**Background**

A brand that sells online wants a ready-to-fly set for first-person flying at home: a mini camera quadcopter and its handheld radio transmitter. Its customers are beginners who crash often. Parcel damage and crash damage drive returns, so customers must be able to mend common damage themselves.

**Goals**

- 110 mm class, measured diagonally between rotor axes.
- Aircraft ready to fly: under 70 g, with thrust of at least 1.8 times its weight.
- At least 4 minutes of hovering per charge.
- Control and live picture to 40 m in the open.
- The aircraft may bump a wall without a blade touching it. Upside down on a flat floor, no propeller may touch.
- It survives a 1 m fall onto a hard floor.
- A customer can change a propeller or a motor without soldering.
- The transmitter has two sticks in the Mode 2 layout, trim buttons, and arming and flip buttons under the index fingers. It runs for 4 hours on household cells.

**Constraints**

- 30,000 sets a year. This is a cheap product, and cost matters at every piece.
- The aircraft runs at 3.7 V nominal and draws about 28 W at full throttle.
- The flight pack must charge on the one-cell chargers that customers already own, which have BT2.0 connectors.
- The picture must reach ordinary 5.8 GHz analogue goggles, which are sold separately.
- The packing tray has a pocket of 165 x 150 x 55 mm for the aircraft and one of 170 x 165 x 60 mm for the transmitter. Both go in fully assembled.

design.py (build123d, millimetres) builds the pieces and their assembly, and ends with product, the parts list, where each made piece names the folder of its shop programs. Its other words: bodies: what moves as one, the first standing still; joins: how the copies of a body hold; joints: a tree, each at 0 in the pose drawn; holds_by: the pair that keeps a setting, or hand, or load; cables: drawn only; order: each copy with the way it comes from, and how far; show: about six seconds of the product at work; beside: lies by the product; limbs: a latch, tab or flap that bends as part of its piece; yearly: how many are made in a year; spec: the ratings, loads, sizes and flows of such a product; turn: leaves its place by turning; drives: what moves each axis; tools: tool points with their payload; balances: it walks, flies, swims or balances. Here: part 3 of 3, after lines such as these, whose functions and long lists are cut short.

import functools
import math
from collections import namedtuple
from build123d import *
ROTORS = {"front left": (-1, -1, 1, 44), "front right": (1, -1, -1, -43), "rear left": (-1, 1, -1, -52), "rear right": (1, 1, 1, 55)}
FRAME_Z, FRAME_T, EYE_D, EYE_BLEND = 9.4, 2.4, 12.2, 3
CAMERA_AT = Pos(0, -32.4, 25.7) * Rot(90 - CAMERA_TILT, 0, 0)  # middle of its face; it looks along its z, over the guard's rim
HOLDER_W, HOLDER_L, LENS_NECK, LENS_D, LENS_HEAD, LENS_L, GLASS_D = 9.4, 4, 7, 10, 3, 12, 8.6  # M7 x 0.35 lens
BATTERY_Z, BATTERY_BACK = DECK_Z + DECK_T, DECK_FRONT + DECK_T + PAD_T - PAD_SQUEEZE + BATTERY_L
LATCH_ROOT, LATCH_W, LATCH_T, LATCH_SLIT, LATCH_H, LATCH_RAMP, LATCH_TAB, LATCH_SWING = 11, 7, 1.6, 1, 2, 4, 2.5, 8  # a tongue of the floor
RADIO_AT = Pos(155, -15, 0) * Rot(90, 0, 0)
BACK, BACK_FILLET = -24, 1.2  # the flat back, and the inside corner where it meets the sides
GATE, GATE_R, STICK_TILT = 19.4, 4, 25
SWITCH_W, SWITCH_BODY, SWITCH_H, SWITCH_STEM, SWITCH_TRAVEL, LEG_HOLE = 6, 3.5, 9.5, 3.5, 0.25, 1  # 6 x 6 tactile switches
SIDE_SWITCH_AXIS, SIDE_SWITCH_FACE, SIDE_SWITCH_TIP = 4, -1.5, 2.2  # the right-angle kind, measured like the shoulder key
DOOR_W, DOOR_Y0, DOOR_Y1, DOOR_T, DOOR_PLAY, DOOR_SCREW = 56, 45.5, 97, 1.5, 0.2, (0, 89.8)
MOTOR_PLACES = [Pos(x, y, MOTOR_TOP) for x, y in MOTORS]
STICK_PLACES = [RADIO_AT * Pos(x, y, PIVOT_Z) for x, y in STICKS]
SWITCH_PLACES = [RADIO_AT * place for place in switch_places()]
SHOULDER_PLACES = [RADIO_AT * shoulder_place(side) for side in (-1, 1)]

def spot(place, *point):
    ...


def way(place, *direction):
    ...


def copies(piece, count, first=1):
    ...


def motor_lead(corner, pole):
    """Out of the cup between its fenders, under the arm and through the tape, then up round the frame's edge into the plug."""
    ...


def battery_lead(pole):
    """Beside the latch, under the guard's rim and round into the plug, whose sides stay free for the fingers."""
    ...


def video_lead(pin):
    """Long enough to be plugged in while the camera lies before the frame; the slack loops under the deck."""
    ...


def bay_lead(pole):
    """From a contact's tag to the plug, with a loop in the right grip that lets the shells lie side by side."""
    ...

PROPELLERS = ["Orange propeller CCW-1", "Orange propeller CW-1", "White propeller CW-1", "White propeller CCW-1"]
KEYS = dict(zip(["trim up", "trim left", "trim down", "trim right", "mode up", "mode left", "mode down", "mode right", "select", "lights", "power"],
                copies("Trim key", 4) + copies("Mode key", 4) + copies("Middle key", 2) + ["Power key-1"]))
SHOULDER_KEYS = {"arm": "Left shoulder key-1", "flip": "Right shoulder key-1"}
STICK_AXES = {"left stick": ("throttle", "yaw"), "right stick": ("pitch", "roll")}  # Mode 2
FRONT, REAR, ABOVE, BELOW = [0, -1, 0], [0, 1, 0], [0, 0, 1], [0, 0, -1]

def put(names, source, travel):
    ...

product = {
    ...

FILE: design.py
    "joints": [
        *[{"name": name, "type": "hinge", "on": "frame", "moves": f"{name} rotor", "at": list(place.position), "axis": ABOVE} for name, place in zip(ROTORS, MOTOR_PLACES)],
        *[{"name": name, "type": "hinge", "on": on, "moves": moves, "at": list(STICK_PLACES[k].position), "axis": axis, "range": [-STICK_TILT, STICK_TILT],
           "holds_by": [f"{piece}-{k + 1}" for piece in pair]}  # the gimbal's own centring springs
          for k, (stick, names) in enumerate(STICK_AXES.items())
          for name, on, moves, axis, pair in ((names[0], "frame", f"{stick} yoke", [-1, 0, 0], ("Gimbal", "Gimbal yoke")), (names[1], f"{stick} yoke", stick, ABOVE, ("Gimbal yoke", "Gimbal lever")))],
        *[{"name": name, "type": "slide", "on": "frame", "moves": f"{name} key", "at": list(spot(place, 0, 0, SWITCH_H)), "axis": REAR, "range": [0, SWITCH_TRAVEL]}
          for name, place in zip(KEYS, SWITCH_PLACES)],
        # a shoulder key that is pressed off its middle also rocks about the far ear
        *[{"name": name, "type": "slide", "on": "frame", "moves": f"{name} key", "at": list(spot(place, 0, SIDE_SWITCH_TIP, SIDE_SWITCH_AXIS)), "axis": way(place, 0, -1, 0),
           "range": [0, SWITCH_TRAVEL]} for name, place in zip(SHOULDER_KEYS, SHOULDER_PLACES)],
    ],
    "limbs": [{"name": "pack latch", "of": "Battery deck-1", "box": [[-(LATCH_W + LATCH_SLIT) / 2, LATCH_ROOT, BATTERY_Z - LATCH_T - 0.1], [(LATCH_W + LATCH_SLIT) / 2, BATTERY_BACK + 8, BATTERY_Z + LATCH_H + 0.1]],
               "at": [0, LATCH_ROOT, BATTERY_Z - LATCH_T / 2], "axis": [-1, 0, 0], "range": [0, LATCH_SWING]}],
    # direct drive: 1.8 A gives 1.3 mNm and 32 g of thrust at 33,000 rpm, in all 1.9 times the aircraft's weight
    "drives": [{"joint": name, "by": [f"Motor-{k + 1}", f"Motor shaft-{k + 1}"], "rated": 0.0013, "peak": 0.004, "speed": 198000, "brake": False} for k, name in enumerate(ROTORS)],
    "tools": [{"on": "Lens glass-1", "at": list(spot(CAMERA_AT, 0, 0, LENS_L)), "payload_kg": 0}],
    "balances": True,
    "beside": ["Front shell-1"],
    # Aircraft rails
    #   Each motor, 1.8 A, 5.5 A at its peak: VBAT > Pico-Lock plug (6.5 A) > a pair of leads under its arm > low-side CSD16327Q3 (22 A) with a flyback diode > 20 milliohm shunt.
    #   Each shunt has an INA180A1 amplifier (0.4 V/A) on two thin tracks from its pads.
    #   The processor reads the four in every pulse. It holds each motor to 5.5 A and their sum to 8.4 A, and disarms when one takes over 2.5 A for 0.1 s: a jammed propeller.
    #   +5V, 0.33 A: MT3608 booster from VBAT > OSD chip, and camera with video transmitter by the red and black video leads.
    #   Video: camera > yellow lead > OSD chip > green lead > video transmitter > dipole.
    #   +3V3, 0.08 A: AP2112K from VBAT > STM32F303, MPU-6000 gyro and BMP280 barometer (SPI), the shunts' amplifiers, and nRF24L01+ receiver with its wire aerial.
    #   USB, for setting up: a TPD2EUSB30 at the socket clamps its data lines.
    #   The throttle centres itself and commands the rate of climb: at its middle the barometer holds the height, and on the ground the motors stay at rest.
    #   Stop: the arm key or a lost link takes the gates low, and pull-downs hold them there; the battery plug isolates the pack.
    # Transmitter rails
    #   VBAT 4.5 V, 0.12 A while it beeps: three AAA cells > contacts > leads > JST PH > a diode against reversed cells > resettable fuse > regulator and buzzer.
    #   +3V3: MCP1700 > STM32F030 and nRF24L01+. The processor feeds sticks and lamps; the power key sends it to sleep and wakes it.
    "cables": [*[motor_lead(corner, pole) for corner in range(4) for pole in (0, 1)], *map(battery_lead, (0, 1)), *map(video_lead, range(4)), *map(bay_lead, (0, 1))],
    "order": [
        put(["Frame plate-1"], ABOVE, 20),
        put(copies("Motor cup", 4), BELOW, 20),  # each motor's leads already lie through its eye, and in the cup's slot
        *[put([f"Motor-{k}", f"Motor shaft-{k}"], ABOVE, 20) for k in range(1, 5)],
        {"group": "flight board", "steps": [
            put(["Flight board-1"], ABOVE, 10),
            put([*copies("Motor socket", 4), "Video socket-1", "Receiver aerial-1"], ABOVE, 8),
            put(["Battery socket-1"], BELOW, 8),
            put(copies("Damper", 4), ABOVE, 10),
            put(["Battery deck-1"], ABOVE, 15),
            put(["Battery pad-1"], REAR, 50)]},
        put(["@flight board"], ABOVE, 25),
        put(copies("Stack screw", 4), BELOW, 12),
        put(["Video plug-1"], ABOVE, 20),  # while the camera lies before the frame on its leads
        {"group": "camera", "steps": [put(["Camera-1", "Lens barrel-1", "Lens glass-1", "Video transmitter-1", "Video antenna-1"], ABOVE, 10),
                                      put(["Cheek-1"], [-1, 0, 0], 8), put(["Cheek-2"], [1, 0, 0], 8), put(["Camera screw-1"], [-1, 0, 0], 8), put(["Camera screw-2"], [1, 0, 0], 8)]},
        {"put": ["@camera"], "path": [[0, 0, FRAME_T + 0.5], [0, -30, 0]]},  # in under the deck, and down into the slots
        *[put([f"Motor plug-{k + 1}"], [side, 0, 0], 10) for k, (side, *_) in enumerate(ROTORS.values())],
        put(copies("Lead tape", 4), BELOW, 8),
        put(["Guard-1"], ABOVE, 40),
        put(PROPELLERS, ABOVE, 10),
        put(["Battery-1"], REAR, 48),
        put(["Battery plug-1"], REAR, 10),  # it is on the pack's leads
        {"group": "main board", "steps": [
            put(["Main board-1"], FRONT, 10),
            *[put([f"Switch-{k}", f"Switch stem-{k}"], FRONT, 20) for k in range(1, 12)],
            *[put([f"Side switch-{k}", f"Side switch stem-{k}"], FRONT, 20) for k in (1, 2)],
            *[put([f"Gimbal-{k}", f"Gimbal yoke-{k}", f"Gimbal lever-{k}"], FRONT, 20) for k in (1, 2)],
            put(["Radio aerial-1"], FRONT, 10),
            put(["Bay socket-1"], REAR, 8),
            put(copies("Stick dome", 2), FRONT, 20),
            *[put([key], way(place, 0, 1, 0), 12) for key, place in zip(SHOULDER_KEYS.values(), SHOULDER_PLACES)],
            put(["Antenna stub-1"], ABOVE, 25)]},
        {"group": "rear shell", "steps": [put(["Rear shell-1"], REAR, 10), put(["Plus contact-1", "Minus contact-1", "Left bridge contact-1", "Right bridge contact-1"], REAR, 18)]},
        put(["Front shell-1"], ABOVE, 20),
        put(["Lamp strip-1"], REAR, 25),
        put(list(KEYS.values()), REAR, 20),  # the shell lies on its face
        put(["@main board"], REAR, 35),
        put(copies("Board screw", 6), REAR, 10),
        put(["Bay plug-1"], [-1, 0, 0], 10),  # its leads are soldered to the rear shell's contacts, and that shell lies alongside
        put(["@rear shell"], REAR, 20),
        put(copies("Case screw", 6), REAR, 32),
        put(copies("Stick cap", 2), FRONT, 10),
        put(copies("Cell", 3), REAR, 15),
        {**put(["Battery door-1"], way(RADIO_AT, 0, 0.7071, -0.7071), 15), "turn": {"at": list(spot(RADIO_AT, 0, DOOR_Y0, BACK + DOOR_T)), "axis": [1, 0, 0], "angle": -30}},
        put(["Door screw-1"], REAR, 10),
    ],
    "show": [
        {"move": {"arm": SWITCH_TRAVEL, "power": SWITCH_TRAVEL}, "seconds": 0.3},
        {"move": {"arm": 0, "power": 0, **{name: 360 * turn for name, (_, _, turn, _) in ROTORS.items()}}, "seconds": 1.2, "steady": True},
        *[{"move": {**sticks, **{name: 360 * turns * rotor[2] for (name, rotor), turns in zip(ROTORS.items(), count)}}, "seconds": 1.2, "steady": True}
          for sticks, count in (({"throttle": 22}, (4, 4, 4, 4)), ({"pitch": 20}, (7, 7, 8, 8)), ({"pitch": 0, "roll": 20}, (10, 11, 11, 12)),
                                ({"roll": 0, "yaw": 20}, (14, 14, 14, 16)))],
    ],
    "spec": {"grams": 218, "volts": 3.7, "watts": 28},
}
